Subject: Handling robot for our rental fleet

Hello,

We rent handling cells to foundries, machine shops and packers, and need a floor-standing six-axis industrial robot arm to load machines and move heavy parts. We would take 800 a year. Our customers' operators are often new to robots, so units get knocked, run into their end stops and trucked to the next site.

It must carry 45 kg at a reach of 2,606 mm to the wrist centre. The load's centre of gravity may lie 150 mm beyond the flange and 150 mm off its axis. We need a full turn about the base, and half a turn at full stretch and full load in 1.8 s. It must also serve a machine 2 m behind it by going over its own shoulder. The wrist should bend 110° each way, and roll and flange should each turn 360° either way, all at 220°/s or more. Repeatability: ±0.1 mm.

The arm may weigh 650 kg at most. It needs lifting points, and must keep its position count through a month unplugged. Body to IP54, wrist to IP67. Cables must not hang outside where they snag. We need air and 20 signal wires for the gripper, brought out near the root of the forearm. If somebody drives it into the end of its base travel, what breaks should be small and changeable by our fitters.

It bolts to our floor plates: four M20 studs, 380 mm front to back and 480 mm across, with two 12 mm dowels 416 mm apart, 18 mm ahead of the front studs. Tools fit ISO 9409-1-100-6-M8. Our control cabinets supply 400 V three-phase; allow 2.5 kW on average.

We understand you weld, bend and laser-cut sheet, turn, mill, grind and cut gears, and buy in forgings, mouldings, extrusions, castings, heat treatment, motors and drives as anyone in your trade does.

Regards,
Fleet engineering

The designer's answer:

**What the shoulder has to hold**

I start at full stretch, because everything else follows from it. If I allow 175 mm from wrist centre to flange, the load's centre lies up to √(325² + 150²) = 358 mm from the wrist centre. From the shoulder, 150 mm ahead of the base axis, that is 2.81 m, so the payload alone asks 45 × 9.81 × 2.81 = 1,240 N m. My mass estimates beyond the shoulder are 115 kg of upper arm at 0.45 m, 72 kg of elbow at 1.1 m, 28 kg of forearm at 1.8 m and 20 kg of wrist at 2.45 m. They add about 2,260 N m. J2 must hold roughly 3,500 N m standing still.

A 30 N m motor through a 133:1 cycloidal reducer at 90% gives 3,590 N m continuously and 8,380 N m at peak. That leaves 3%, too little to call enough on estimated masses. A spring balancer would relieve it, but it puts a pivoted cylinder beside the arm on a machine that gets knocked about, and adds mass. The margin stays open: the parts must be weighed and the sum redone before release, and if it falls short J2 needs that balancer or a stronger motor, and above the reducer's rated 3,700 N m a larger reducer too. The brake holds 35 × 133 = 4,655 N m.

The margin also settles where the wrist motors go. Two 4.2 kg motors at the wrist instead of the elbow would add 8.4 × 9.81 × 1.27 = 105 N m, about all that I have left. So all three wrist motors sit in the elbow, and shafts run through the forearm.

**Going over its own shoulder**

The upper arm is 1,150 mm long. The forearm axis lies 170 mm above the elbow and runs 1,295 mm to the wrist, which gives 150 + 1,150 + √(170² + 1,295²) = 2,606 mm. With the arm laid 90° back the wrist reaches 2,306 mm behind the base axis.

To work in front and behind, the forearm must pass through straight. A parallel link with its motor low in the turret would save about 130 N m at the shoulder, but it is at dead centre exactly there. So the J3 motor rides in the elbow. A forked arm in the forearm's own plane would be stiffer, but folded right back the forearm crosses the upper arm about 400 mm below the elbow. I therefore set the upper arm to one side: its inner face stands 135 mm from the forearm's plane, and the largest forearm flange has a radius of about 81 mm.

The price is a one-sided shoulder. When J1 accelerates, the arm bends the turret's single cheek sideways. A 26 mm buttress, a lintel and a thickened floor tie that cheek to the rest of the casting. At the 6,250 N m that J1's reducer allows, I estimate ±174 MPa at the worst notch against a fatigue limit of about 210. That leaves little margin, and a crack there would drop the arm. So the controller holds J1's ramps to 3,700 N m: 174 × 3,700 / 6,250 = 103 MPa, about half the limit. The cheek must still be tested.

**Turning, and stopping**

At full stretch I estimate 820 kg m² about J1. Its hollow reducer allows 6,250 N m on the ramps: 6,250 / 820 = 7.6 rad/s², so 180°/s would take 0.41 s and half a turn about 1.4 s. At the 3,700 N m that I allow for the cheek's sake, each ramp takes 0.70 s and half a turn 1.7 s. The motor stands 160 mm off the axis and drives through 28 and 100 teeth and a 35:1 reducer, so the cables can rise through the middle.

A fixed lug would lose its own width from the full turn. Instead a dog under the turret swings 36° aside when the base's pin reaches it, then jams between pin and bracket. Should J1 push with all that its reducer allows, the pin sees 6,250 / 0.272 = 23 kN. After a crash at speed the fitter changes dog, bracket and pin. J2 has rubber buffers, but by the masses above a crash at full stretch and 180°/s brings ½ × 680 × 3.14² = 3,350 J, far more than a 25 mm pad absorbs. J2 needs bigger buffers or a safety-rated speed limit near its ends. J3 and the wrist have no hard stops and rely on the controller. A novice could drive the loaded forearm into the shoulder and shed the load, so before release J3 needs safety-rated limits. To cut the power and set the brake is not enough: 12 × 131 = 1,570 N m, less 1,130 N m of weight at stretch, leaves 440 N m. Without friction that stops some 175 kg m² from 180°/s in ½ × 175 × 3.14² / 440 = 2.0 rad, or 112°. The motor must slow the forearm ahead of the limits, with its speed watched as safely as its position. Where that has to begin must be worked out and the overrun measured, and it may cost some travel.

J3 holds about 1,130 N m at stretch by the same estimate. A 12 N m motor through 131:1 could give more than the reducer's 1,200 N m, so the reducer sets the rating. That too is close: if the weighed parts exceed it, J3 needs a larger reducer.

**A wrist driven from the elbow**

The load can sit √(325² + 150²) = 358 mm from the wrist centre: 158 N m on J4 or J5, and 66 N m on J6. Each 4 N m motor, through 103, 105 and 70:1, gives 331, 336 and 210 N m. At those ratios the motors turn at up to about 4,400 rpm for 250°/s at J4 and J5 and 360°/s at J6.

I put the J5 and J6 reducers in the wrist, so the shafts carry only 11 N m at peak. J5 turns a 30 mm tube; J6 turns a 15 mm tube inside it. Left on its end splines alone, the inner tube, 699 mm long, would whirl at about 4,400 rpm, right at its running speed. Two ball bearings between the tubes cut its longest free span to about 333 mm and lift that to some 19,000 rpm. The outer tube whirls at about 6,400 rpm with the inner one's mass on it.

Bevel gears turn the drives round the bend. The J6 drive crosses through the hollow J5 reducer and returns through spur gears under a side cover. With no motor cable in the forearm, nothing winds up there as the wrist rolls ±400°.

**Iron below, aluminium above**

At 800 a year, sand castings suit the housings: curved, hollow, with bosses where I need them. Weldments would need many parts and stress relief before machining; die casting cannot core these closed shapes. The base is cast iron with 12 mm walls. Turret and upper arm are ductile iron for stiffness and fatigue; the arm is a 9 mm box, 168 by 108 mm at its waist. From the elbow out, every kilogram loads J2 and J3, so elbow, forearm and wrist housings are A356, heat treated. The forearm's most stressed ring, 118 mm outside and 104 inside, carries about 850 N m at rest: 850,000 / 64,000 = 13 MPa. Even J3's peak of 3,000 N m would bring at most 47, against a fatigue limit of about 60 for sand-cast A356-T6. Stiffness and casting set that 7 mm wall, not strength.

Casting asks for machining stock on the seats and cores that can be supported and cleaned out. Wide reducer pilots are milled to H7. Flat covers are laser-cut 5052, 3 or 4 mm thick. Gears are 16MnCr5, hobbed or milled and case-hardened, and shafts are turned 42CrMo4. Motors, reducers, bearings and seals are bought.

I leave the gear flanks as cut and the bevels straight, with 0.08 mm of backlash in each mesh. At J1 that is 0.08 / 125 / 35 rad, or 0.05 mm at the load. It costs accuracy on reversal, and noise.

**Cables and building order**

The harness rises through J1's 62 mm guard tube, crosses the shoulder in a closed duct, enters the arm on the J2 axis and runs inside it to the elbow. Saddles grip it on both sides of J1, J2 and J3. The upper saddle in the arm only guides, so J3's twist spreads over more than a metre. Air and a 24-pole socket come out on the elbow's front. Four D cells in the base keep the encoder counts.

The turret is built with its reducers and motors and lowered onto the base, which is screwed on from below. The arm follows, then the elbow as a unit, the two tubes, the forearm over them, and a bench-built wrist. The wrist's splines engage over different lengths, 20 and 14 mm, so they can be found one after the other. Each reducer has its own grease inlet and outlet. Changing J1's reducer means lifting the robot off its plate; I accept that.

**Against the brief**

- Payload 45 kg: static torque met at J4 to J6. At J2 and J3 the margins of 3% and 6% lie within the error of my mass estimates, so both are to be tested, as are motor heat and the tilting loads on the reducers' bearings.
- Reach: met, 2,606 mm. Behind: met, 2,306 mm for 2 m.
- Full turn: met, ±180°. Half turn: 1.7 s calculated, to be timed.
- Wrist: met, ±125° bend for 110°, ±400° roll and flange for 360°, at 250°/s or more for 220°/s.
- Mass: met, 570 kg of 650 kg.
- Repeatability, IP54 and IP67, a month's position count and 2.5 kW: to be tested.
- Cables inside, air and signals: met, with 24 poles.
- Lifting: points provided, safe lifting missed so far. Four M16 threads in the base take eyebolts or fork brackets, which are fitted for the move; the lift itself is to be tested. Slung from so low the robot can roll over, so it must travel folded; the pose that keeps its centre of gravity between the slings, and the slings clear of the arm, has to be worked out before that test, and both before release.
- Floor plate, tool flange and 400 V supply: met, with M20 holes at 380 × 480 mm, 12 mm dowel holes 416 mm apart and 18 mm ahead, six M8 on 100 mm, and 400 V motors.
- Small breakable stop parts: provided at J1; that they give way before the cheek does has to be worked out, and then the crash itself is to be tested.
- Novices running J2 or J3 past its end: missed, until J2's ends are protected, J3's safety-rated limits are worked out and the overrun is measured.

The model doesn't yet have three things that I require before release: J2's protection at its ends, J3's safety-rated limits and the folded pose for lifting.

design.py (build123d, millimetres) builds the pieces and their assembly, and ends with product, the parts list, where each made piece names the folder of its shop programs. Its other words: bodies: what moves as one, the first standing still; joins: how the copies of a body hold; joints: a tree, each at 0 in the pose drawn; stops: copies that meet at the end of a range; loops: pins that close a linkage; couples: gears, screws, belts and cables; springs: their two ends; cables: drawn only; order: each copy with the way it comes from, and how far; show: about six seconds of the product at work; stands: false if it is held, hung or bolted down; mounted: what a wall, door or bench holds; yearly: how many are made in a year; spec: the ratings, loads, sizes and flows of such a product; drives: what moves each axis; tools: tool points with their payload; tolerances: datums, sizes and fits that matter, by piece. Part 1 of 5:

FILE: design.py
"""Six-axis industrial arm: 45 kg payload, 2,606 mm reach.

Each link's pieces are drawn in that link's frame: x forward, y to the robot's left, z up.
A casting's function takes the machining stock; with none it gives the finished outside.
"""
import functools
import math
from collections import namedtuple

from build123d import *


# ---------------------------------------------------------------- axes and pose
SHOULDER = (150, 565)                   # J2, ahead of J1 and above the floor
ARM_LENGTH = 1150
ELBOW_OFFSET = 170
FOREARM_LENGTH = 1295
FLANGE_X = 175
J2_POSE, J3_POSE = -24.5, 9.5            # from upright arm and square forearm; + is forward and down
RANGES = {"J1": (-180, 180), "J2": (-90, 135), "J3": (-280, 160), "J4": (-400, 400), "J5": (-125, 125), "J6": (-400, 400)}
SPEEDS = {"J1": 180, "J2": 180, "J3": 180, "J4": 250, "J5": 250, "J6": 360}
PAYLOAD = 45

BASE = TURRET = Rot(0, 0, 180)
ARM = TURRET * Pos(SHOULDER[0], 0, SHOULDER[1]) * Rot(0, J2_POSE, 0)
ELBOW = ARM * Pos(0, 0, ARM_LENGTH) * Rot(0, J3_POSE, 0)
FOREARM = ELBOW * Pos(0, 0, ELBOW_OFFSET)
WRIST = FOREARM * Pos(FOREARM_LENGTH, 0, 0)
J3_ON_ARM, J4_ON_ELBOW = (0, ARM_LENGTH), (0, ELBOW_OFFSET)

# ---------------------------------------------------------------- shop sizes
STOCK = 3                               # on the cast faces that are machined
LEAD_IN = 0.6
PILOT_PLAY = 0.04                       # off each spigot
RUN_PLAY, BOND_PLAY = 0.05, 0.02        # off a shaft that runs; off one that is set in retaining compound
PRESS, DOWEL_PLAY = 0.01, 0.03          # where a bearing, key or pin is pressed on or in; in the part that slips over a dowel
DOWEL_SLOT = 0.6                        # how much longer than wide a reducer's slot for its dowel is
SHIM = 0.5                              # DIN 988, chosen on the bench to set each bevel gear's contact and backlash
DRAFT = 1.5
SQUEEZED, GROOVE_WIDTH = 0.8, 1.35      # of a seal's thickness: what is left of it when fitted, and its groove
SPIGOT_CORD = 2
FOAM, FOAM_GAP = 1.5, 1                 # the covers' gaskets, as cut and as squeezed
SMALLEST_CORED, WIDEST_BORED = 38, 100
REAMED, UNDER_REAMER, DRILL_POINT = 0.2, 0.55, 0.3      # what a reamer takes off; how much deeper its hole is drilled; the point, of the diameter
PITCH = {4: 0.7, 5: 0.8, 6: 1, 8: 1.25, 10: 1.5, 12: 1.75, 16: 2, 20: 2.5}
TAP_DRILL = {4: 3.3, 5: 4.2, 6: 5, 8: 6.8, 10: 8.5, 12: 10.2, 16: 14, 20: 17.5}
CLEARANCE = {4: 4.5, 5: 5.5, 6: 6.6, 8: 9, 10: 11, 12: 13.5, 16: 17.5, 20: 24}
CAP_HEAD = {4: (7, 3), 5: (8.5, 4), 6: (10, 5), 8: (13, 6), 10: (16, 8), 12: (18, 10), 16: (24, 14), 20: (30, 17)}    # ISO 4762: across, key
BUTTON_HEAD = {4: (7.6, 2.2, 2.5), 5: (9.5, 2.75, 3), 6: (10.5, 3.3, 4), 8: (14, 4.4, 5)}                              # ISO 7380: across, high, key
KEY_SECTION = {4: (4, 2.5), 6: (6, 3.5), 8: (7, 4), 10: (8, 5)}                                                        # DIN 6885: height, depth in the shaft; hollow shafts take a smaller key
BALL_BEARING = {"6000": (10, 26, 8), "6001": (12, 28, 8), "6005": (25, 47, 12), "6702": (15, 21, 4), "6706": (30, 37, 4),
                "6801": (12, 21, 5), "6805": (25, 37, 7), "6813": (65, 85, 10), "6818": (90, 115, 13), "duplex": (20, 37, 18)}

Screws = namedtuple("Screws", "way spots d length grip kind")       # spots: under the heads; grip: what they clamp
Holes = namedtuple("Holes", "way spots d depth thread head sunk ream crossed slot", defaults=(0, 0, 0, False, False, None))
Seat = namedtuple("Seat", "plane d depth inner fit", defaults=(0, True))    # plane: its mouth; inner: the next bore down
Key = namedtuple("Key", "shaft w length z")                         # on the +x side of a shaft along z
Seal = namedtuple("Seal", "plane d")                                # an O-ring on a spigot: its middle, and the bore that it seals
Dowel = namedtuple("Dowel", "way spot d outward")                   # two diameters long; way: out of the piece that it is pressed into
Spur = namedtuple("Spur", "module teeth z0 z1")
Bevel = namedtuple("Bevel", "teeth mate face")


def point(axis, level, u=0, v=0):
    """The point at a level along an axis; u and v are the other two coordinates, in their order."""
    return Vector({"x": (level, u, v), "y": (u, level, v), "z": (u, v, level)}[axis])


def toward(way):
    return point(way[1], 1 if way[0] == "+" else -1)


def facing(way, level, at=(0, 0), angle=0):
    """The plane at a level that looks along "+x", "-y" and so on, with its own x at an angle."""
    return Plane(point(way[1], level, *at), point(way[1], 0, *polar(1, angle)), toward(way))


def polar(r, angle, at=(0, 0)):
    return at[0] + r * math.cos(math.radians(angle)), at[1] + r * math.sin(math.radians(angle))


def spaced(count, first=0):
    return [first + 360 * k / count for k in range(count)]


def circle_of(d, angles, at=(0, 0)):
    return [polar(d / 2, angle, at) for angle in angles]


def clusters(middles, count, step):
    return [middle + (k - (count - 1) / 2) * step for middle in middles for k in range(count)]


def grid(us, vs):
    return [(u, v) for u in us for v in vs]


def box(u0, u1, v0, v1):
    return [(u0, v0), (u1, v0), (u1, v1), (u0, v1)]


def square(side, at=(0, 0)):
    return box(at[0] - side / 2, at[0] + side / 2, at[1] - side / 2, at[1] + side / 2)


def mirrored(corners, flip):
    """Half an outline, and its mirror image with coordinate 0 or 1 turned round."""
    return corners + [tuple(-c if k == flip else c for k, c in enumerate(corner)) for corner in corners[::-1] if corner[flip]]


def screws(way, level, spots, d, length, grip, kind="ISO4762"):
    return Screws(toward(way), [point(way[1], level, *spot) for spot in spots], d, length, grip, kind)


def holes(way, level, spots, d, depth, **more):
    return Holes(toward(way), [point(way[1], level, *spot) for spot in spots], d, depth, **more)


def threads(way, level, spots, d, length, depth=0, **more):
    return holes(way, level, spots, TAP_DRILL[d], depth or length + 2 * PITCH[d], thread=(d, length), **more)


def clearance(s, sunk=0, beyond=1):
    """Clearance holes for screws, in counterbores or spot faces if they are sunk."""
    head = math.ceil(CAP_HEAD[s.d][0] + 1) if sunk else 0
    return Holes(s.way, s.spots, CLEARANCE[s.d], s.grip + beyond, 0, head, sunk)


def lands(s, count, sunk):
    """Clusters of screws that stand so close that each shares one curved spot face."""
    return [clearance(s._replace(spots=s.spots[k:k + count]), sunk) for k in range(0, len(s.spots), count)]


def tapped(s, through=0):
    """The threads that screws go into: blind, or through a wall of that thickness."""
    length = through + 2 * PITCH[s.d] if through else s.length - s.grip + 1.6 * PITCH[s.d]
    return Holes(s.way, [spot - s.way * s.grip for spot in s.spots], TAP_DRILL[s.d], length + 1.6 * PITCH[s.d], (s.d, length))


def dowel(way, level, radius, angle, d, centre=(0, 0)):
    return Dowel(toward(way), point(way[1], level, *polar(radius, angle, centre)), d, point(way[1], 0, *polar(1, angle)))


def dowel_hole(pin):
    return Holes(pin.way, [pin.spot], pin.d, pin.d, ream=True)


def dowel_seat(pin):
    """The hole in the part that slips over a dowel."""
    return Holes(-pin.way, [pin.spot], pin.d + DOWEL_PLAY, pin.d + 0.5, ream=True)


def dowel_slot(pin):
    """In a reducer the seat is a radial slot: the pilot centres it, and the dowel only clocks it."""
    return dowel_seat(pin)._replace(ream=False, slot=pin.outward)


# ---------------------------------------------------------------- features
def outline(axis, level, corners, r=0, inset=0):
    """A sketch across an axis. Corners are rounded to r, or to their own third number."""
    plane = {"x": Plane.YZ.offset(level), "y": Plane.XZ.offset(-level), "z": Plane.XY.offset(level)}[axis]
    with BuildSketch(plane) as sketch:
        Polygon(*[corner[:2] for corner in corners], align=None)
        if inset:
            offset(amount=-inset, kind=Kind.INTERSECTION)
        for corner in corners:
            radius = corner[2] if len(corner) > 2 else r
            if radius:
                fillet(sketch.vertices().sort_by_distance((*corner[:2], 0))[0], max(radius - inset, min(radius, 3)))
    return sketch.sketch


def round_ends(builder, axis, edges):
    for end, radius in zip((0, -1), edges):
        if radius:
            fillet(builder.faces().sort_by(Axis((0, 0, 0), point(axis, 1)))[end].edges(), radius)


def prism(axis, a, b, corners, r=0, edges=(0, 0), inset=0):
    """An outline extruded from a up to b, with the edges of its two ends rounded."""
    with BuildPart() as feature:
        extrude(outline(axis, a, corners, r, inset), amount=b - a, dir=point(axis, 1))
        round_ends(feature, axis, edges)
    return feature.part


def rod(axis, a, b, d, at=(0, 0), edges=(0, 0)):
    with BuildPart() as feature:
        with Locations(facing("+" + axis, (a + b) / 2, at)):
            Cylinder(d / 2, b - a)
        round_ends(feature, axis, edges)
    return feature.part


def turned(profile, plane=Plane.XY):
    """A profile of (radius, height) revolved about a plane's normal."""
    with BuildPart() as feature:
        with BuildSketch(Plane(plane.origin, plane.x_dir, -plane.y_dir)):
            Polygon(*profile, align=None)
        revolve(axis=Axis(plane.origin, plane.z_dir))
    return feature.part


def band(r0, r1, z0, z1):
    return box(r0, r1, z0, z1)


def lofted(axis, rows, edges=(0, 0)):
    """Straight lofts through rows of (level, corners, corner radius, inset)."""
    with BuildPart() as feature:
        loft([outline(axis, *row) for row in rows], ruled=True)
        round_ends(feature, axis, edges)
    return feature.part


def drafted(z0, z1, corners, full, r=0):
    """An outline that has its full size at one end, and narrows by the draft toward the other."""
    return lofted("z", [(z, corners, r, abs(z - full) * math.tan(math.radians(DRAFT))) for z in (z0, z1)])


def faceted(facets, inset=0, r=0):
    """A body bounded by planes, with all its edges rounded."""
    with BuildPart() as feature:
        Box(3000, 3000, 3000)
        for facet in facets:
            split(bisect_by=facet.offset(-inset), keep=Keep.BOTTOM)
        if r:
            fillet(feature.edges(), r)
    return feature.part


def beyond(plane):
    """All that lies in front of a plane."""
    return turned(band(0, 900, 0, 900), plane)


def blended(body, wall, r):
    """A body that stands on a wall, with the blend round its foot and a slab of that wall."""
    with BuildPart() as feature:
        add([body, turned(band(0, 300, -r, 0), wall)])
        fillet(feature.faces().filter_by(wall).sort_by(Axis(wall.origin, wall.z_dir))[1].inner_wires()[0].edges(), r)
    return feature.part


def cut(*bodies):
    add(list(bodies), mode=Mode.SUBTRACT)


def bore(seats, stock=0):
    """Bores and recesses with their lead-ins, or with stock as they are cored."""
    for seat in seats:
        r, lead = seat.d / 2, LEAD_IN * seat.fit
        if not stock:
            mouth = [(r, -lead), (r + lead, 0), (r + lead, STOCK)] if lead else [(r, STOCK)]
            cut(turned([(0, -seat.depth), (r, -seat.depth), *mouth, (0, STOCK)], seat.plane))
        elif seat.d >= SMALLEST_CORED:
            floor = -seat.depth + (-stock if seat.inner == seat.d else stock)
            cut(turned(band(0, r - stock, floor, stock + 0.5), seat.plane))


def slot(plane, width, depth):
    with BuildPart() as feature:
        with BuildSketch(plane):
            SlotOverall(width + DOWEL_SLOT, width)
        extrude(amount=-depth)
    return feature.part


def land(cluster):
    plane = Plane(cluster.spots[0], z_dir=cluster.way)
    with BuildPart() as feature:
        with BuildSketch(plane):
            with BuildLine(mode=Mode.PRIVATE) as middle:
                ThreePointArc(*[plane.to_local_coords(cluster.spots[k]) for k in (0, 1, -1)])
            SlotArc(middle.wire(), cluster.head)
        extrude(amount=cluster.sunk)
    return feature.part


def drill(*groups):
    for group in groups:
        if group.slot:
            cut(*[slot(Plane(spot, group.slot, group.way), group.d, group.depth) for spot in group.spots])
            continue
        r = group.d / 2
        wall = [(r, -group.depth), (r, 0)]
        if group.thread:
            d, length = group.thread
            wall = [(r, -group.depth), (r, -length), (d / 2, -length), (d / 2, 0)]
        if group.ream:
            wall = [(r - REAMED / 2, -group.depth - UNDER_REAMER), (r - REAMED / 2, -group.depth), *wall]
        if group.head:
            wall += [(group.head / 2, 0), (group.head / 2, group.sunk)]
        profile = [(0, wall[0][1] - (group.ream or group.crossed) * DRILL_POINT * 2 * wall[0][0]), *wall, (0, group.sunk)]
        cut(*[turned(profile, Plane(spot, z_dir=group.way)) for spot in group.spots])


def seal_band(seal):
    """The groove on a spigot: the radius of its floor, and its two flanks."""
    half = GROOVE_WIDTH * SPIGOT_CORD / 2
    return seal.d / 2 - SQUEEZED * SPIGOT_CORD, -half, half


def groove(*seals):
    for seal in seals:
        floor, *flanks = seal_band(seal)
        cut(turned(band(floor, seal.d / 2 + 1, *flanks), seal.plane))


def pressed(d):
    """A gear's bore for a ground seat of that size; the J4 wheel goes on warm."""
    return d + PRESS - (0.02 if d < 18 else 0.03 if d < 40 else 0.06)


def key_shape(key, length, tight=0):
    """A key's outline, from its seat in the shaft outward."""
    with BuildPart() as feature:
        with BuildSketch(Plane((key.shaft / 2 - KEY_SECTION[key.w][1], 0, key.z), (0, 0, 1), (1, 0, 0))):
            SlotOverall(key.length, key.w - tight)
        extrude(amount=length)
    return feature.part


def keyway_reach(key):
    height, depth = KEY_SECTION[key.w]
    return key.shaft / 2 + height - depth + 0.2


def hub_keyway(key, z0, z1):
    return prism("z", z0, z1, box(0, keyway_reach(key), -key.w / 2 - 0.02, key.w / 2 + 0.02))


# ---------------------------------------------------------------- motors and reducers
# Servo motors: flange square, across its corners, flange thickness, bolt circle, bolt, pilot, shaft, its shoulder and end, the ends
# of stator, brake and encoder, magnet drum, rated and peak N m, grams
Motor = namedtuple("Motor", "side corners flange circle bolt pilot shaft shoulder tip stator brake encoder drum rated peak grams key")
LARGE = Motor(174, 230, 18, 200, 12, 115, 32, 16, 50, 160, 200, 245, 100, 30, 70, 27000, Key(32, 10, 28, 33))
MEDIUM = Motor(130, 166, 14, 145, 8, 110, 24, 14, 34, 128, 165, 205, 72, 12, 30, 13000, Key(24, 8, 16, 24))
SMALL = Motor(90, 108, 10, 90, 6, 70, 12, 16, 39, 96, 126, 160, 46, 4, 11, 4200, Key(12, 4, 16, 27.5))
GEAR_EFFICIENCY = {"J1": 0.85, "J2": 0.9, "J3": 0.85, "J4": 0.8, "J5": 0.8, "J6": 0.75}

J1_TUBE, J3_TUBE = (62, 68, 94), (42, 48, 74)                  # guard tubes: bore, outside, flange

# Cycloidal reducers. Heights run from the case's seat toward the output: spigot (radius, depth), case steps (radius, end), main
# bearings (inner and outer radius, first and last height, width), output (radius, face, its bore's radius), the carrier's back,
# input shaft (bore and outer radius, first and last height), rated N m, grams of case, carrier, input and each bearing. Where a gear
# is pressed on the input shaft, the carrier's bore is wider than that, so that an anvil backs the shaft
START_AND_STOP = 2.5                    # times its rated torque: what a reducer bears on the controller's ramps; twice that in an emergency stop
# The J1 and J3 input shafts end in one n5 seat for centre gear and bearing. The gear draws the hollow shaft in by up to 0.02, which leaves
# the inner ring 0.01 to 0.03 tight; that takes up some of the bearing's clearance, so it is C3
CENTRE_SEAT, CENTRE_SHRINK = 0.03, 0.04                        # the seat over its nominal size; the gear's bore under the seat
Reducer = namedtuple("Reducer", "spigot steps bearings output back shaft key ratio rated grams over", defaults=(PRESS,))
J1_REDUCER = Reducer((140, 8), [(170, 87)], (120, 142, 8, 74, 22), (133, 98, 46), -4, (36, 45, -84, 70), Key(90, 10, 20, -55), 35, 2500, (19000, 30000, 3000, 2400), CENTRE_SEAT)
J2_REDUCER = Reducer((135, 8), [(168, 42), (131, 80)], (104, 126, 5, 54, 18), (119, 85, 0), -4, (16, 24, -14, 50), None, 133, 3700, (14000, 23000, 520, 1800))
J3_REDUCER = Reducer((98, 24), [(122, 30), (104, 45)], (78, 94, -21, 36, 14), (88, 52, 33.5), -24, (26, 32.5, -62, 34), Key(65, 8, 16, -39), 38, 1200, (5800, 10400, 1050, 850), CENTRE_SEAT)
J4_REDUCER = Reducer((64, 8), [(84, 64)], (54, 67, 6, 52, 14), (60, 70, 22.5), -4, (15, 22, -54, 50), Key(44, 6, 10, -48), 53, 400, (4200, 4400, 800, 430))
J5_REDUCER = Reducer((0, 0), [(77, 13), (68.5, 41)], (53, 65, 1, 33, 9), (60, 44, 12.5), 9, (7, 12, 4, 40), Key(24, 4, 10, 10.5), 35, 340, (1200, 2400, 95, 240))
J6_REDUCER = Reducer((56, 3), [(63, 49)], (47, 58, 5, 38, 10), (52, 51, 12.5), 1, (0, 12, -7, 36), Key(24, 4, 10, 1.5), 21, 240, (1400, 2500, 165, 230))
J1_SEAT, J2_SEAT, J3_SEAT, J4_SEAT, J5_SEAT, J6_SEAT = 255, 0, 92, 180, 16, 112
INPUT_SHOULDER, HUB_STAND_BACK = 2.5, 0.5       # the height of the shoulders on both sides of an input's gear; from its hub to a bearing's outer ring
CROWN_WELL = (19, 11.5)                 # in the wrist reducers' carriers, for the crown gear's hub: radius, depth
J1_OUT, J2_OUT, J3_OUT = J1_SEAT - J1_REDUCER.output[1], J2_SEAT + J2_REDUCER.output[1], J3_SEAT + J3_REDUCER.output[1]
J4_OUT, J5_OUT, J6_OUT = J4_SEAT + J4_REDUCER.output[1], J5_SEAT + J5_REDUCER.output[1], J6_SEAT + J6_REDUCER.output[1]
J6_SQUARE, J6_SQUARE_THICK = 128, 18

# Gears, each along its own z
SPUR_BACKLASH, BEVEL_BACKLASH, BEVEL_MODULE = 0.04, 0.04, 2.5          # backlash comes off each gear of a pair
BEVEL_ADDENDUM, BEVEL_DEDENDUM = 0.8 * BEVEL_MODULE, 1.1 * BEVEL_MODULE
J1_PINION, J1_WHEEL = Spur(2.5, 28, 44, 68), Spur(2.5, 100, 0, 22)
J3_PINION, J3_WHEEL = Spur(2, 27, 14, 34), Spur(2, 93, 0, 18)
J4_PINION, J4_WHEEL = Spur(2, 21, 42, 54), Spur(2, 41, 0, 12)
WRIST_PINION, WRIST_WHEEL = Spur(2, 31, 0, 10), Spur(2, 31, 0, 10)
TRANSFER, IDLER = Spur(2, 23, 5, 15), Spur(2, 22, 0, 12)
J5_BEVEL, J5_CROWN = Bevel(12, 36, 12), Bevel(36, 12, 12)
J6_BEVEL, J6_CROWN = Bevel(12, 40, 12), Bevel(40, 12, 12)
MITRE = Bevel(14, 14, 7)
SPLINE_MODULE, SPLINE_PLAY, HOB_RUN_OUT = 0.5, 0.02, 8                  # involute splines, centred on their flanks
LARGE_SPLINE, SMALL_SPLINE = 44, 21                                     # teeth


def centres(a, b):
    return a.module * (a.teeth + b.teeth) / 2


def in_mesh(gear, angle, mate, bearing):
    """The angle at which the mate stands, if it lies at that bearing from the gear."""
    return bearing + 180 + 180 / mate.teeth - (angle - bearing) * gear.teeth / mate.teeth


def motor_screws(motor, way, level, at, length):
    return screws(way, level + toward(way).dot(point(way[1], motor.flange)), circle_of(motor.circle, spaced(4, 45), at), motor.bolt, length, motor.flange)


J1_BEARING, J3_BEARING, J4_BEARING, J5_BEARING, J6_BEARING = 260, 180, 234.5, 42, 138     # where each motor lies from its wheel
J1_MOTOR_AT, J1_MOTOR_SEAT = polar(centres(J1_PINION, J1_WHEEL), J1_BEARING), 366
J2_MOTOR_SEAT = -36
J3_MOTOR_AT, J3_MOTOR_SEAT = polar(centres(J3_PINION, J3_WHEEL), J3_BEARING), 28
J4_MOTOR_AT = polar(centres(J4_PINION, J4_WHEEL), J4_BEARING, J4_ON_ELBOW)
J5_MOTOR_AT, J6_MOTOR_AT = (polar(centres(WRIST_PINION, WRIST_WHEEL), a, J4_ON_ELBOW) for a in (J5_BEARING, J6_BEARING))
WRIST_MOTORS_AT, WRIST_MOTOR_SEAT = (J4_MOTOR_AT, J5_MOTOR_AT, J6_MOTOR_AT), 84
IDLER_X = centres(TRANSFER, IDLER)
J6_BEVEL_X = 2 * IDLER_X

# ---------------------------------------------------------------- base
ANCHORS, FOOT_HEIGHT = grid((-190, 190), (-240, 240)), 22                        # four M20 floor anchors
BASE_REAR, BASE_TOP, BASE_PAD, BASE_UNDER, BASE_WALL = -305, 148, 165, 133, 12
BASE_FEET = mirrored([(225, 275, 34), (150, 275, 20), (130, 250, 0), (-130, 250, 0), (-150, 275, 20), (-225, 275, 30), (-240, 250, 0)], 1)
BASE_PLAN = mirrored([(222, 186, 8), (178, 196, 22), (148, 228, 22), (138, 256, 8), (-132, 256, 8), (-150, 196, 18), (-236, 196, 14), (-240, 256, 6), (BASE_REAR + 9, 256, 0)], 1)
BASE_REAR_FACE = mirrored([(256, 0, 0), (256, 124, 10), (188, 186, 10)], 0)
BASE_WINDOW = mirrored([(232, 24), (232, 114), (178, 163)], 0)
BASE_NOTCH = [(72, 170), (42, 108), (-42, 108), (-92, 170)]
PLATE_THICK = 4
STOP_PIN_AT, STOP_PIN_SEAT, STOP_BOSS_UNDER = (-272, 0), 190, 150
CONNECTORS = {"long": ((-100, 93), 140, 130), "short": ((-172, 82), 93, 83)}     # Han 24B and 10B: place, length, screw pitch
CONNECTOR_WIDTH, CONNECTOR_PITCH, CONNECTOR_CUT = 43, 32, (35, 18)
BATTERY_AT, BATTERY_BODY, BATTERY_LID, CELL, CELL_PITCH = (62, 82), 76, (104, 96), (34.2, 61.5), 35.6
AIR_INLET_AT, EARTH_AT = (160, 118), (208, 62)
J1_PORT_AT, J1_DRAIN_Y, J1_DRAIN_Z = (10, 110), 212, 147                         # J1's old grease leaves through carrier and base
FRONT_EYES, REAR_EYES, EYE_STEP = grid((124,), (-235, 235)), grid((-270,), (-239, 239)), 120     # M16, for eyebolts or the fork pockets
STOP_PAD, J1_MARK = box(-298, -242, -34, 76), box(-262, -238, 44, 70)            # with the block for J1's zero mark; the head of the dog's pivot clears both by 4 or more
BASE_DATUMS = grid((208,), (-208, 208))                                          # for the floor plate's dowels and the mastering fixture
# Harness saddles: bore, screw pitch, the liner's bore
PAIR_CLAMP, SMALL_CLAMP, LARGE_CLAMP, CLAMP_WIDTH = (26, 44, 18), (42, 60, 35), (66, 84, 57), 16
BASE_CLAMP = facing("-z", 120, (-170, -50), 90)

# ---------------------------------------------------------------- turret
SKIRT_D, SKIRT_TOP, DRUM_D, DECK_TOP = 436, 274, 396, 345
J1_CHAMBER = (293, 326)
CHEEK_D, TOWER_Y, TURRET_WALL, COVER_WALL = 356, 65, 10, 5
TOWER_CEILING = 578
CHEEK_WEB = [(-60, 340), (196, 340), (292, 462), (150, 565), (-30, 600)]
# As the casting freezes, the skirt feeds the cheek through a post in the gear chamber and a rib up to the J2 motor's pad
FEED_POST, FEED_RIB, FEED_RIB_Y = box(155, 185, -38, -2), box(SHOULDER[0] - 30, SHOULDER[0] + 30, DECK_TOP - 7, 490), J2_MOTOR_SEAT + 1
# J1's ramps bend the cheek sideways: a buttress under the J2 motor ties it to the tub, whose floor stands on the drum, and a lintel to the tower
BUTTRESS, BUTTRESS_X = [(-20, 356), (-134, 356), (-30, 472), (-20, 472)], (158, 184)
TUB_FOOT, TUB_FOOT_Z = [(210, -6), (-169, -6), (-289, -210), (210, -210)], (332, 360)
LINTEL = [(-110, 570), (20, 570), (20, 665), (-50, 665), (-110, 635)]
WEB_Y, WEB_BLEND = (J2_MOTOR_SEAT + 6, J2_SEAT - 3.5), 25
WEB_FOOT = [(-20, TUB_FOOT_Z[0]), (24, TUB_FOOT_Z[0]), (24, DECK_TOP), (WEB_Y[1], DECK_TOP, WEB_BLEND), (WEB_Y[1], 375), (-20, 375)]
TOWER = [(-146, 335, 0), (62, 335, 0), (62, 440, 0), (-20, 592, 0), (-146, 592, 10)]
COVER_ROOF, COVER_SIDE = 670, -290
COVER_SEAM = Plane((-130, -60, 620), (1, -0.2, 0), (-0.2, -1, 0.89))
ROOF = Plane((0, 0, COVER_ROOF), z_dir=(0, 0, 1))
ROOF_SLOPE = Plane((-50, 0, COVER_ROOF), z_dir=(-1, 0, 2))
REAR_WALL = Plane((-230, 0, 0), z_dir=(-1, 0, 0))
LOWER_SIDE = Plane((0, COVER_SIDE, 460), z_dir=(0, -4, -1))
MOTOR_ROOM = [ROOF, ROOF_SLOPE, REAR_WALL, LOWER_SIDE, facing("-y", COVER_SIDE), facing("+x", 254), facing("+y", -4), facing("-z", 351),
              Plane((-168, 0, 0), z_dir=(-105, 62, 0)), Plane((254, -236, 0), z_dir=(54, -44, 0)),
              Plane((-230, -190, 580), z_dir=(-0.5, -0.62, 0.6)), Plane((-230, -222, 0), z_dir=(-68, -95, 0)),
              Plane((254, -150, 351), z_dir=(0.66, -0.62, -0.42))]
FRONT_BUFFER = Plane((222, 72, 323), z_dir=(0.88, 0, 0.47))
REAR_BUFFER = Plane((-82, 58, 595), z_dir=(0, 0, 1))
BUFFER_D, BUFFER_HEIGHT = 60, 25
TURRET_PLUGS, TURRET_NIPPLE = [(130, 92), (24, 158)], (-168, 40)
J2_OUTLET, CHEEK_BACK = polar(116, 155, SHOULDER), J2_MOTOR_SEAT + 3             # old grease leaves under the motor cover
DOG_PIVOT, DOG_SWING, BRACKET_Z, DOG_Z = (222, 0), 36, (228, 240), (201, 227.5)
PIVOT_SHOULDER, PIVOT_THREAD, PIVOT_HEAD = (20, 25), (16, 22), (30, 14)          # ISO 7379, each across and long
DOG_PLAN = mirrored([(66, 10, 5), (23, 12, 6), (14, 23, 6), (12, 70, 8), (-12, 70, 8), (-14, 23, 6), (-23, 10, 6)], 1)
DOG_LUG, DOG_LUG_TOP = (24, 46, 10.5), 239                                           # on the finger: from, to, half its width
HORN_FACE = DOG_LUG[2] - (BRACKET_Z[1] - DOG_Z[1]) * math.tan(math.radians(DRAFT))


def swung(along, aside):
    """A point of the dog at the end of its swing."""
    return polar(aside, DOG_SWING + 90, polar(along, DOG_SWING, DOG_PIVOT))


BRACKET_PLATE = mirrored([(258, 44), (232, 66), (190, 112), (166, 104), (180, 40)], 1)
BRACKET_BLOCK = mirrored([(244, 7, 3), (*swung(20, HORN_FACE), 3), (*swung(DOG_LUG[1], HORN_FACE), 2), (*swung(DOG_LUG[1], 25), 4), (222, 38, 6), (184, 36, 6)], 1)
DOG_POSTS, BRACKET_POSTS = grid(DOG_PIVOT[:1], (-62, 62)), grid((180,), (-100, 100))
POST, SPRING_Z = (5, 8, 7, 2, (4, 8.3), (6, 1.2)), 233.75                         # thread, its length, hexagon, its height, neck, head
SPRING_WIRE, SPRING_D, SPRING_COILS, SPRING_FREE = 0.7, 7, 40, 40
SPRING_HOOK = POST[4][0] / 2 + 0.25                                              # from a post's middle to the first coil
SPRING_FITTED = math.dist(DOG_POSTS[0], BRACKET_POSTS[0]) - 2 * SPRING_HOOK
TURRET_CLAMPS = [facing("+z", 381, (-160, -105), 180), facing("+z", 381, (100, -100))]      # for the J1 and the J2 motor's leads

DUCT_X, DUCT_Z, DUCT_WALL = (-119, -13), (348, 415), 6
DUCT_EAR = 10                                                                    # under each of the lid's screws, whose thread lock seals it
DUCT_FLANGE = box(-132, -22, DUCT_Z[0], 560)
DUCT_MOUTH_FRONT = DUCT_X[1] - 15                                                # in tower and flange alike, so that they meet all round the harness
TROUGH_Y = (257, 286)
TROUGH = [(228, 560, 54), (146, 648, 54), (-68, DUCT_Z[1], 14), (DUCT_X[0], DUCT_Z[1], 10), (DUCT_X[0], 326, 10), (12, 326, 40)]
TROUGH_SCREWS = [(186, 594), (110, 597), (22, 501), (-80, 404), (-94, 336), (22, 349), (96, 429), (184, 524)]
CROWN_FOOT = [(208, 560, 34), (146, 630, 34), (-80, 390, 22), (-70, 336, 14), (4, 336, 30)]
CROWN_TOP = [(192, 560, 24), (146, 612, 24), (-58, 388, 14), (-50, 350, 8), (-2, 350, 20)]
SHOULDER_SEAT, SHOULDER_CROWN, SHOULDER_FLANGE = TROUGH_Y[1] + FOAM_GAP, 316, 6

# ---------------------------------------------------------------- upper arm
FOOT_D, FOOT_Y, FOOT_POCKET, FOOT_FLOOR = 286, (45, 134), 248, 120
ARM_WALL, HUB_D, HUB_END = 9, 104, 253
HUB_FLOOR = 124
HUB_FELT = (86, 100, 5)                                                                    # keeps dust out between hub and trough
ARM_SHAFT = [(100, 85, 135, 243), (915, 84, 135, 243), (1018, 103, 141, 227)]              # z, half depth, y0, y1
ARM_FLARE = [(0, 142, 47, 133), (70, 136, 47, 146), (150, 116, 52, 172), (215, 100, 104, 196), (300, 86, 124, 222), (440, 78, 140, 226)]
ARM_LUG = [(56, 150), (72, 150), (107, 272), (56, 272)]
ARM_RELIEF = [(166, 40), (169, 77), (198, 97), (260, 97), (260, 40)]                      # radius, y: clears the turret when the arm leans back
HEAD_Y, HEAD_FLOOR, HEAD_COVER_THICK = (140, 230), 160, 4
HEAD = mirrored([(105, 1018, 6), (110, 1105, 60), (102, ARM_LENGTH + 104, 98)], 0)
HEAD_COVER, HEAD_EXTRAS = mirrored([(70, 1018, 6), (109, 1078, 20), (102, ARM_LENGTH + 104, 98)], 0), grid((-92, 92), (1038,))      # M6 beside it, for hose brackets
HEAD_LUGS = [box(side * 108 - 9, side * 108 + 9, 1046, 1064) for side in (-1, 1)]          # for J3's zero mark
HEAD_WINDOW = mirrored([(50, 1042, 8), (88, 1085, 30), (82, ARM_LENGTH + 82, 78)], 0)
HEAD_NIPPLE = polar(68, 150, J3_ON_ARM)
HATCH, HATCH_Y, HATCH_THICK, HATCH_WINDOW = box(-70, 70, 119, 264), 246, 3, box(-47, 47, 142, 244)
FOOT_RIBS = (-30, 210)
FOOT_NIPPLE = polar(108, FOOT_RIBS[0])
ARM_CLAMPS = [facing("+y", 168, (0, 205)), facing("+y", 168, (0, 1056))]
# The upper saddle only guides the harness, so that J3 twists it over the arm's length
SLIP_CLAMP = (*SMALL_CLAMP[:2], 38)

# ---------------------------------------------------------------- elbow
ELBOW_RIGHT, ELBOW_LEFT, ELBOW_FRONT, ELBOW_WALL, SIDE_COVER_THICK = -186, 112, 146, 7, 4
ELBOW_LOWER = [(ELBOW_FRONT - 3, 52, 6), (ELBOW_FRONT - 3, -73, 6), (-80, -108, 120), (-213, -100, 72), (-213, 78, 14), (-136, 142, 20), (-60, 142, 0), (-60, 52, 0)]
ELBOW_UPPER = [(140, 30, 0), (140, 268, 10), (-82, 268, 14), (-134, 236, 14), (-138, 112, 0), (-100, 30, 0)]
ELBOW_PLAN = [(150, 84), (122, 120), (-230, 120), (-230, -200), (76, -200), (150, -86)]
ELBOW_SIDE = [(138, 47, 6), (138, -70, 6), (-80, -105, 120), (-210, -97, 70), (-210, 76, 14), (-134, 140, 20), (-131, 234, 14), (-81, 265, 14), (80, 265, 8), (80, 47, 6)]
ELBOW_SIDE_SCREWS = [(128, 36), (128, -60), (10, -81), (-115, -93), (-200, -20), (-200, 40), (-123, 150), (-121, 228), (-30, 255), (70, 255), (70, 140)]
HOOD_SEAM = Plane((62, 0, 268), (0, 1, 0), (-211, 0, 276))
HOOD_LEFT, HOOD_FLANGE = 100, 7
HOOD_SCREWS = [(106, 14), (106, 118), (106, 222), (20, 334), (-140, 334)]                 # y, and down the seam
FRONT_PLATE, FRONT_PLATE_THICK, FRONT_WINDOW = box(-182, 50, -66, 43), 4, box(-158, 28, -44, 21)
TOOL_SOCKET_AT, AIR_OUTLET_AT = (-28, 2), (2, -28)
ELBOW_PADS = [(122, 78), (122, -78)]
BULKHEAD_X, J3_BULKHEAD_Y = 96, 40
# A haunch ties the wrist's gearbox to the J3 drum and the front wall, and carries the forearm into the reducer
GEARBOX_X, GEARBOX_HALF, GEARBOX_Z = (WRIST_MOTOR_SEAT + 3, 136), 96, (72, 264)
DRUM_BACK, HAUNCH_Z, HAUNCH_BLEND = J3_MOTOR_SEAT + 3, (36, 150), 12
HAUNCH = [(20, 118), (GEARBOX_X[0], HAUNCH_Z[1]), (GEARBOX_X[1], HAUNCH_Z[1]), (GEARBOX_X[1], HAUNCH_Z[0]), (100, HAUNCH_Z[0])]
J4_NIPPLE, J3_NIPPLE, J3_NIPPLE_BOSS = (118, 200), (-128, -66), 71
J3_BOSS_END = 15                                                                          # of the boss round J3's bearing and seal
J3_RIM_LUGS = circle_of(256, (245, 275))
J3_CHANNEL_Y = (40, 49)                                                                   # a way for the grease
# An angle behind the J3 guard tube carries the harness's last saddle
HARNESS_ANGLE, HARNESS_ANGLE_LENGTH, HARNESS_BOSSES = (30, 60, 5), 80, grid((-38,), (-22, 22))
HARNESS_CORNER = Plane((-SMALL_CLAMP[0] / 2, 12, 0), (-1, 0, 0), (0, 0, 1))
ELBOW_CLAMP = facing("+x", HARNESS_CORNER.origin.X, (-38, 0), 90)

# ---------------------------------------------------------------- forearm and wrist
ADAPTER_X, ADAPTER_D, FOREARM_PILOT = (J4_SEAT + 66, 297), 160, 112
FOREARM_FLANGE, FOREARM_WALL = 13, 7
WRIST_FACE = -170
FOREARM_END = FOREARM_LENGTH + WRIST_FACE
FOREARM_TUBE = [(65, 310), (60, 316), (59, 330), (55, 1030), (53, 1048), (44, 1078), (44, 1112)]    # radius, x
FOREARM_PADS, FOREARM_PAD_TOP = grid((540, 880), (-18, 18)), 66
WRIST_SQUARE, WRIST_CORNER = 116, 36
WRIST_DOWEL_AT, WRIST_DOWEL_BOSS = (41, 0), 20                                            # radius and angle
J4_PORT_AT, J4_OUTLET_X = (0, -37), 262                                                   # J4's old grease leaves through carrier and adapter
DISC_Y, NECK_HALF = (-44, 25), 34
DISC = [(0, -44), (80, -44), (87, -37), (87, -20), (84, -17), (82, -17), (81, 24), (80, 25), (0, 25)]
TILT_D, TILT_Y = 148, (30, 68)
GEAR_BOX_Y, GEAR_BOX_FLOOR, WRIST_COVER_THICK = 100, 78, 3
GEAR_BOX = mirrored([(131, 0, 14), (104, 45, 10), (-38, 45, 10), (-57, 0, 14)], 1)
NOSE_TOP, NOSE_CORNER, NECK_CORNER, NOSE_BLEND = 67, 12, 10, 6                            # gear box and neck are blended into the nose
GEAR_ROOM, GEAR_ROOM_CORNER = box(-31, J6_BEVEL_X + 27.5, -31, 31), 30
TRANSFER_Y = GEAR_BOX_FLOOR + 0.3                                                         # the J6 pinion's bearings stand proud, so that the keepers clamp them
NOSE_X, CROSS_SHAFT_END, J6_PINION_END = 89, TRANSFER_Y + TRANSFER.z1 + 0.05, TRANSFER_Y + TRANSFER.z1 - 0.5
CAP_BORE, CAP_D, CAP_THICK, GASKET_THICK = 60, 88, 7, 1
J5_NIPPLE, J5_PORT_AT, J5_OUTLET, J6_NIPPLE, J6_OUTLET_X = (0, -21), (0, -24), (66, 87), (104, 0), J6_SEAT + 23.5
WRIST_COVER_Y = GEAR_BOX_Y + SQUEEZED * GASKET_THICK
TOOL_D, TOOL_RECESS, TOOL_CIRCLE = 125, 63, 100                                           # ISO 9409-1-100-6-M8


def on_seam(facet, other, stand_off=0):
    """Where the motor cover's seam meets a facet and a third plane."""
    planes = (COVER_SEAM, facet.offset(stand_off), other)
    a, b, c = (p.z_dir for p in planes)
    return sum((n * p.origin.dot(p.z_dir) for n, p in zip((b.cross(c), c.cross(a), a.cross(b)), planes)), Vector()) / a.dot(b.cross(c))


EAR_D, EAR_THICK = 17, 6
COVER_EARS = ([on_seam(ROOF, facing("+x", x), 1) for x in (232, 130, 30)] + [on_seam(ROOF_SLOPE, facing("+x", x), 1) for x in (-70, -140, -208)]
              + [on_seam(REAR_WALL, facing("+z", z), 6) for z in (505, 440)] + [on_seam(LOWER_SIDE, facing("+x", x), 3) for x in (-120, -40, 50, 130)])


def clamp_screws(*planes, size=SMALL_CLAMP):
    return Screws(planes[0].z_dir, [p.from_local_coords((side * size[1] / 2, 0, 2)) for p in planes for side in (-1, 1)], 6, 12, 2, "ISO4762")


DUCT_CLAMP = facing("+z", DUCT_Z[0] + 13, (sum(DUCT_X) / 2, 165))
# The outer faces of the covers, on their gaskets
PLATE_X, DUCT_LID_TOP, HATCH_FACE = BASE_REAR - FOAM_GAP - PLATE_THICK, DUCT_Z[1] + FOAM_GAP + 3, HATCH_Y + FOAM_GAP + HATCH_THICK
HEAD_FACE, SIDE_FACE, FRONT_FACE = HEAD_Y[1] + FOAM_GAP + HEAD_COVER_THICK, ELBOW_RIGHT - FOAM_GAP - SIDE_COVER_THICK, ELBOW_FRONT + FOAM_GAP + FRONT_PLATE_THICK
J5_CASE_HEADS, SEALING_WASHER, J5_CLUSTER = DISC_Y[0] + 6, (6.7, 10, 1), 5
SCREWS = {
    "J1 carrier screw": screws("-z", BASE_UNDER, circle_of(200, spaced(12, 15)), 16, 50, J1_OUT - BASE_UNDER),
    "J1 tube screw": screws("-z", BASE_UNDER - 6, circle_of(82, spaced(4, 45)), 5, 16, 6),
    "Plate screw": screws("-x", PLATE_X, grid((-244, 244), (14, 116)) + grid((-180, 0, 180), (174,)) + grid((-85, 85), (13,)), 6, 16, BASE_REAR - PLATE_X),
    "Connector screw": screws("-x", PLATE_X - 4, [(y + u * CONNECTOR_PITCH / 2, z + v * pitch / 2) for (y, z), _, pitch in CONNECTORS.values() for u, v in grid((-1, 1), (-1, 1))], 4, 10, 4),
    "Battery screw": screws("-x", PLATE_X - 11, grid((BATTERY_AT[0] - 45, BATTERY_AT[0] + 45), BATTERY_AT[1:]), 4, 16, 11, "ISO7380"),
    "Earth screw": screws("-x", PLATE_X, [EARTH_AT], 6, 12, PLATE_THICK),
    "Base clamp screw": clamp_screws(BASE_CLAMP, size=LARGE_CLAMP),
    "J1 case screw": screws("-z", J1_SEAT - 74, circle_of(310, spaced(16, J1_BEARING + 11.25)), 12, 90, 74),
    "J1 motor screw": motor_screws(LARGE, "+z", J1_MOTOR_SEAT, J1_MOTOR_AT, 35),
    "J2 case screw": screws("+y", 26, circle_of(310, spaced(16, 11.25), SHOULDER), 12, 45, 26),
    "J2 motor screw": motor_screws(LARGE, "-y", J2_MOTOR_SEAT, SHOULDER, 35),
    "Motor cover screw": Screws(COVER_SEAM.z_dir, [ear + COVER_SEAM.z_dir * EAR_THICK for ear in COVER_EARS], 5, 16, EAR_THICK, "ISO4762"),
    "Bracket screw": screws("-z", J1_SEAT - 7, [(186, -84), (186, 84), (196, -56), (196, 56)], 8, 20, 7),
    "Turret clamp screw": clamp_screws(*TURRET_CLAMPS, size=PAIR_CLAMP),
    "Duct screw": screws("+y", TOWER_Y + DUCT_WALL, grid((-120, -50), (434, 546)), 8, 20, DUCT_WALL, "ISO7380"),
    "Duct lid screw": screws("+z", DUCT_LID_TOP, grid((-109, -23), (106, 222)), 6, 16, DUCT_LID_TOP - DUCT_Z[1], "ISO7380"),
    "Duct clamp screw": clamp_screws(DUCT_CLAMP),
    "Shoulder cover screw": screws("+y", SHOULDER_SEAT + SHOULDER_FLANGE, TROUGH_SCREWS, 6, 16, SHOULDER_FLANGE + FOAM_GAP),
    "J2 large screw": screws("+y", FOOT_FLOOR - 2, circle_of(170, clusters((30, 150, 270), 2, 19)), 16, 55, FOOT_FLOOR - 2 - J2_OUT),
    "J2 small screw": screws("+y", FOOT_FLOOR - 2, circle_of(220, clusters((30, 150), 5, 12.5) + clusters((270,), 4, 12.5)), 10, 50, FOOT_FLOOR - 2 - J2_OUT),
    "Hatch screw": screws("+y", HATCH_FACE, grid((-61, 61), (132, 255)), 6, 12, HATCH_FACE - HATCH_Y, "ISO7380"),
    "Head cover screw": screws("+y", HEAD_FACE, circle_of(184, (21, 71, 109, 159), J3_ON_ARM) + grid((-99, 99), (1093,)) + grid((-64, 64), (1032,)), 6, 16, HEAD_FACE - HEAD_Y[1], "ISO7380"),
    "Arm clamp screw": clamp_screws(*ARM_CLAMPS),
    "J3 carrier screw": screws("+y", HEAD_FLOOR, circle_of(136, [a for a in spaced(12) if a != 150], J3_ON_ARM), 12, 35, HEAD_FLOOR - J3_OUT),

    "J3 tube screw": screws("+y", HEAD_FLOOR + 5, circle_of(62, spaced(4, 45), J3_ON_ARM), 5, 12, 5),
    "J3 case screw": screws("+y", J3_SEAT + 30, circle_of(224, spaced(16, 11.25)), 8, 50, 30),
    "J3 motor screw": motor_screws(MEDIUM, "-y", J3_MOTOR_SEAT, J3_MOTOR_AT, 25),
    "J4 motor screw": motor_screws(SMALL, "-x", WRIST_MOTOR_SEAT, J4_MOTOR_AT, 20),
    "J5 motor screw": motor_screws(SMALL, "-x", WRIST_MOTOR_SEAT, J5_MOTOR_AT, 20),
    "J6 motor screw": motor_screws(SMALL, "-x", WRIST_MOTOR_SEAT, J6_MOTOR_AT, 20),
    "J4 case screw": screws("+x", J4_SEAT + 33, circle_of(151, spaced(16, 11.25), J4_ON_ELBOW), 6, 45, 33),
    "Hood screw": Screws(HOOD_SEAM.z_dir, [HOOD_SEAM.from_local_coords((*spot, HOOD_FLANGE)) for spot in HOOD_SCREWS], 5, 16, HOOD_FLANGE, "ISO4762"),
    "Harness angle screw": screws("-y", HARNESS_CORNER.origin.Y - HARNESS_ANGLE[2], HARNESS_BOSSES, 6, 16, HARNESS_ANGLE[2]),
    "Elbow clamp screw": clamp_screws(ELBOW_CLAMP),
    "Side cover screw": screws("-y", SIDE_FACE, ELBOW_SIDE_SCREWS, 6, 16, ELBOW_RIGHT - SIDE_FACE, "ISO7380"),
    "Front plate screw": screws("+x", FRONT_FACE, grid((-172, -66, 40), (-55, 32)), 6, 16, FRONT_FACE - ELBOW_FRONT, "ISO7380"),
    "Adapter screw": screws("+x", J4_OUT + 24, circle_of(94, spaced(12, 15)), 8, 40, 24),
    "Forearm screw": screws("+x", ADAPTER_X[1] + FOREARM_FLANGE - 2, circle_of(144, spaced(12, 15)), 8, 30, FOREARM_FLANGE - 2),
    "Wrist screw": screws("-x", FOREARM_END - 13, circle_of(119, clusters(spaced(4, 45), 3, 11.5)), 6, 25, 13),
    "J5 case screw": screws("-y", J5_CASE_HEADS, circle_of(140, clusters((90, 270), 5, 32.5)), 6, 65, J5_SEAT - J5_CASE_HEADS),
    "Cap screw": screws("-y", DISC_Y[0] - 3 - CAP_THICK, circle_of(75, spaced(4, 45)), 5, 16, CAP_THICK),
    "J5 carrier screw": screws("+y", TILT_Y[1] - 2, circle_of(111, clusters((90, 270), J5_CLUSTER, 11)), 6, 14, TILT_Y[1] - 2 - J5_OUT),
    "J5 inner screw": screws("+y", GEAR_BOX_FLOOR - 9, grid((20, 36), (-19, 19)), 8, 20, GEAR_BOX_FLOOR - 9 - J5_OUT),
    "Keeper screw": screws("+y", TRANSFER_Y + 1, circle_of(45, (75, 180, 285), (J6_BEVEL_X, 0)), 4, 10, TRANSFER_Y + 1 - GEAR_BOX_FLOOR, "ISO7380"),
    "Wrist cover screw": screws("+y", WRIST_COVER_Y + WRIST_COVER_THICK, grid((-35, 29, 93), (-38, 38)) + [(-48, 0), (122.5, 0)], 5, 12, WRIST_COVER_Y + WRIST_COVER_THICK - GEAR_BOX_Y),
    "J6 case screw": screws("+x", J6_SEAT + J6_SQUARE_THICK, square(104), 8, 35, J6_SQUARE_THICK),
    "Stop pin": screws("+z", STOP_PIN_SEAT + 12, [STOP_PIN_AT], 20, 35, 12),
    "J1 draw bolt": screws("-z", J1_MOTOR_SEAT - LARGE.tip - 4.2, [J1_MOTOR_AT], 12, 25, 4.2),
    "J3 draw bolt": screws("+y", J3_MOTOR_SEAT + MEDIUM.tip + 2.7, [J3_MOTOR_AT], 10, 20, 2.7),
    **{f"J{k} draw bolt": screws("+x", WRIST_MOTOR_SEAT + SMALL.tip + 1.4, [at], 5, 10, 1.4) for k, at in zip((4, 5, 6), WRIST_MOTORS_AT)},
    "Cross shaft screw": screws("+y", CROSS_SHAFT_END + 1.2, [(0, 0)], 5, 10, 1.2, "ISO7380"),
    "J6 pinion screw": screws("+y", TRANSFER_Y + TRANSFER.z1 + 1.2, [(J6_BEVEL_X, 0)], 5, 10, 1.7, "ISO7380"),
    "Flange screw": screws("+x", FLANGE_X - 7, circle_of(80, spaced(12, 15)), 6, 16, FLANGE_X - 7 - J6_OUT),
}
S = SCREWS

# A dowel clocks each flange of the chain, and keeps it from slipping in a hard stop. So the arm is mastered, at first build and after
# a flat battery, with a fixture between the base's two datum holes and the tool flange's recess and pin hole
DOWELS = {
    "J1 carrier": dowel("+z", J1_OUT, 100, 270, 12), "J1 case": dowel("-z", J1_SEAT, 155, J1_BEARING + 180, 10),
    "J2 case": dowel("+y", J2_SEAT, 155, 90, 10, SHOULDER), "J2 carrier": dowel("-y", J2_OUT, 100, 90, 12),
    "J3 carrier": dowel("-y", J3_OUT, 68, 285, 8, J3_ON_ARM), "J3 case": dowel("+y", J3_SEAT, 112, 0, 8),
    "J4 case": dowel("+x", J4_SEAT, 75.5, 90, 6, J4_ON_ELBOW), "J4 carrier": dowel("-x", J4_OUT, 47, 90, 6),
    "Root": dowel("+x", ADAPTER_X[1], 72, 90, 6), "Wrist": dowel("-x", WRIST_FACE, *WRIST_DOWEL_AT, 6),
    "J5 case": dowel("+y", J5_SEAT, 71, 0, 6), "J5 carrier": dowel("-y", J5_OUT, 36, 180, 8),
    "J6 case": dowel("+x", J6_SEAT, 66, 235, 6), "J6 carrier": dowel("-x", J6_OUT, 40, 270, 6),
}


def dowel_holes(*names):
    return [dowel_hole(DOWELS[name]) for name in names]


def moved(s, place):
    """The same screws or holes, seen from another link's frame."""
    return s._replace(spots=[spot + place for spot in s.spots])


# ---------------------------------------------------------------- castings
def finished(casting, seats, groups):
    with BuildPart() as piece:
        add(casting)
        bore(seats)
        drill(*groups)
    return piece.part


def through(way, level, d, depth, at=(0, 0), fit=True):
    return Seat(facing(way, level, at), d, depth, d, fit)


def clamp_pad(plane, height, size=SMALL_CLAMP):
    with BuildPart() as pad:
        with BuildSketch(plane):
            SlotOverall(size[1] + 20, 20)
        extrude(amount=-height)
    return pad.part


BASE_SEATS = [Seat(facing("+z", BASE_PAD), 2 * J1_REDUCER.output[0], BASE_PAD - J1_OUT, J1_TUBE[1]),
              through("-z", BASE_UNDER, J1_TUBE[1], J1_OUT - BASE_UNDER)]
BASE_FLATS = [facing("-z", 0), facing("-z", BASE_UNDER), facing("+z", BASE_PAD), facing("-x", BASE_REAR)]
BASE_HOLES = [holes("+z", FOOT_HEIGHT, ANCHORS, CLEARANCE[20], FOOT_HEIGHT + 1, head=42, sunk=3), clearance(S["J1 carrier screw"]), tapped(S["J1 tube screw"]),
              tapped(S["Plate screw"]), tapped(S["Base clamp screw"]), threads("+z", STOP_PIN_SEAT, [STOP_PIN_AT], 20, 30, head=36, sunk=3),
              threads("+y", J1_DRAIN_Y, [(J1_PORT_AT[0], J1_DRAIN_Z)], 10, 14.5, depth=J1_DRAIN_Y - J1_PORT_AT[1] + 5, crossed=True), holes("+z", J1_OUT, [J1_PORT_AT], 6.8, J1_OUT - J1_DRAIN_Z),
              threads("+z", EYE_STEP + 6, FRONT_EYES, 16, 36, head=36, sunk=25), threads("+z", EYE_STEP + 6, REAR_EYES, 16, 28, head=36, sunk=4),
              holes("-z", 0, BASE_DATUMS, 12, 14, ream=True), *dowel_holes("J1 carrier")]


@functools.cache
def base_casting(stock=0):
    with BuildPart() as base:
        add(prism("z", -stock, BASE_TOP, BASE_PLAN, edges=(0, 5)))
        add(prism("z", -stock, FOOT_HEIGHT + 2, BASE_FEET, edges=(0, 3)))
        # Scoops for the fork pockets' brackets, and the steps above the front feet
        for side in (-1, 1):
            cut(lofted("y", [(side * 186, [(u * 0.7, v + 46) for u, v in BASE_NOTCH], 8), (side * 262, BASE_NOTCH, 8)]))
            cut(prism("z", EYE_STEP, 170, [(96, side * 270), (112, side * 222), (170, side * 214), (170, side * 270)], 8))
        # The connector housing at the rear, its roof running down to the reducer's pad
        cut(*[prism("x", -320, -230, [(side * 270, 110), (side * 270, 200), (side * 171, 200)]) for side in (-1, 1)])
        add(prism("x", BASE_REAR - stock, -240, [(y, z or -stock, r) for y, z, r in BASE_REAR_FACE]))
        add(lofted("x", [(-241, box(-184, 184, 120, 185), 12), (-200, box(-176, 176, 120, 182), 12), (-90, box(-160, 160, 120, 150), 12)]))
        cut(rod("z", BASE_PAD - 2, 200, 364))
        add(turned([(0, 140), (196, 140), (178, BASE_PAD - 3), (176, BASE_PAD - 1), (176, BASE_PAD + stock), (0, BASE_PAD + stock)]))
        add([rod("z", 140, STOP_PIN_SEAT + 2, 58, STOP_PIN_AT, (0, 6)), rod("y", 160, J1_DRAIN_Y, 30, (J1_PORT_AT[0], J1_DRAIN_Z), (0, 3))])
        add([prism("z", 170, STOP_PIN_SEAT - 2, STOP_PAD, 14, (0, 2)), prism("z", 180, STOP_PIN_SEAT + 7, J1_MARK, 4, (0, 2))])
        cut(*[prism("z", EYE_STEP + 4, 200, box(-291, -220, *sorted((side * 217, side * 280))), 8) for side in (-1, 1)])
        add([rod("z", EYE_STEP - 10, EYE_STEP + 8, 34, at) for at in FRONT_EYES])
        # Open below and behind
        cut(prism("z", -10, 95, BASE_PLAN, inset=BASE_WALL), prism("z", 60, BASE_UNDER + 3, mirrored([(206, 170), (150, 182), (-270, 182)], 1), 14, (0, 8)))
        cut(prism("x", -320, -252, BASE_WINDOW, 12), lofted("x", [(-270, box(-168, 168, 100, 171), 12), (-198, box(-162, 162, 100, 167), 12)]))
        cut(lofted("x", [(-199, box(-162, 162, 100, 151), 12), (-130, box(-150, 150, 100, 146), 12)]))
        add([rod("z", BASE_UNDER - stock, 140, 240), rod("z", STOP_BOSS_UNDER, 180, 44, STOP_PIN_AT), clamp_pad(BASE_CLAMP, 34, LARGE_CLAMP)])
        add([rod("z", 84, EYE_STEP + 8, 32, at) for at in REAR_EYES] + [prism("z", 108, EYE_STEP + 3, box(-296, -246, *sorted((side * 207, side * 240)))) for side in (-1, 1)])
        add([prism("z", 110, 136, box(-296, -246, *sorted((side * 207, side * 216)))) for side in (-1, 1)])
        if stock:
            bore(BASE_SEATS, stock)
    return base.part


def make_base():
    return finished(base_casting(), BASE_SEATS, BASE_HOLES)


J1_SEAL, J3_SEAL, J5_SHAFT_SEAL = (68, 90, 10), (48, 65, 8), (25, 37, 7)      # DIN 3760
J1_TUBE_TOP = 354
# The bearings of the J1, J3 and J6 inputs are pressed on their shafts; their outer rings, whose load stands still, slide into H7 seats
FLOAT = 0.5                             # behind the J1 and J3 outer rings, whose shafts the reducers locate
TURRET_SEATS = [Seat(facing("-z", J1_SEAT), 2 * J1_REDUCER.spigot[0], 9, 262),
                Seat(facing("-z", J1_CHAMBER[1]), BALL_BEARING["6818"][1], 13 + FLOAT, J1_SEAL[1]), Seat(facing("-z", J1_CHAMBER[1] + 13 + FLOAT), J1_SEAL[1] + 10, 1 - FLOAT, J1_SEAL[1], False),
                Seat(facing("-z", J1_CHAMBER[1] + 14), J1_SEAL[1], J1_SEAL[2], 70), Seat(facing("+z", J1_MOTOR_SEAT, J1_MOTOR_AT), LARGE.pilot, 10, 86),
                Seat(facing("+y", J2_SEAT, SHOULDER), 2 * J2_REDUCER.spigot[0], 9, LARGE.pilot), through("-y", J2_MOTOR_SEAT, LARGE.pilot, 27, SHOULDER)]
TURRET_FLATS = [facing("-z", J1_SEAT), facing("-z", J1_CHAMBER[1]), facing("+z", J1_MOTOR_SEAT), facing("+y", J2_SEAT), facing("+y", TOWER_Y), facing("-y", J2_MOTOR_SEAT), COVER_SEAM]
TURRET_HOLES = [tapped(S["J1 case screw"]), tapped(S["J1 motor screw"]), tapped(S["J2 case screw"]), tapped(S["J2 motor screw"]), tapped(S["Motor cover screw"], 12),
                tapped(S["Bracket screw"], 19), tapped(S["Duct screw"], 16),
                *[Holes(p.z_dir, [p.origin], TAP_DRILL[12], 22, (12, 18)) for p in (FRONT_BUFFER, REAR_BUFFER)],
                threads("+z", DECK_TOP - 1, TURRET_PLUGS, 10, 19, head=26, sunk=2), threads("+z", DECK_TOP - 1, [TURRET_NIPPLE], 8, 19, head=20, sunk=2),
                threads("-y", CHEEK_BACK, [J2_OUTLET], 8, 11, depth=27), tapped(S["Turret clamp screw"]), *dowel_holes("J1 case", "J2 case"),
                holes("+z", SKIRT_TOP, circle_of(410, range(45, 195, 15)), 6.8, SKIRT_TOP - J1_SEAT + 1)]          # for stops that narrow J1's range


def cover_ears(z0, z1):
    return [turned(band(0, EAR_D / 2, z0, z1), Plane(ear, z_dir=COVER_SEAM.z_dir)) for ear in COVER_EARS]
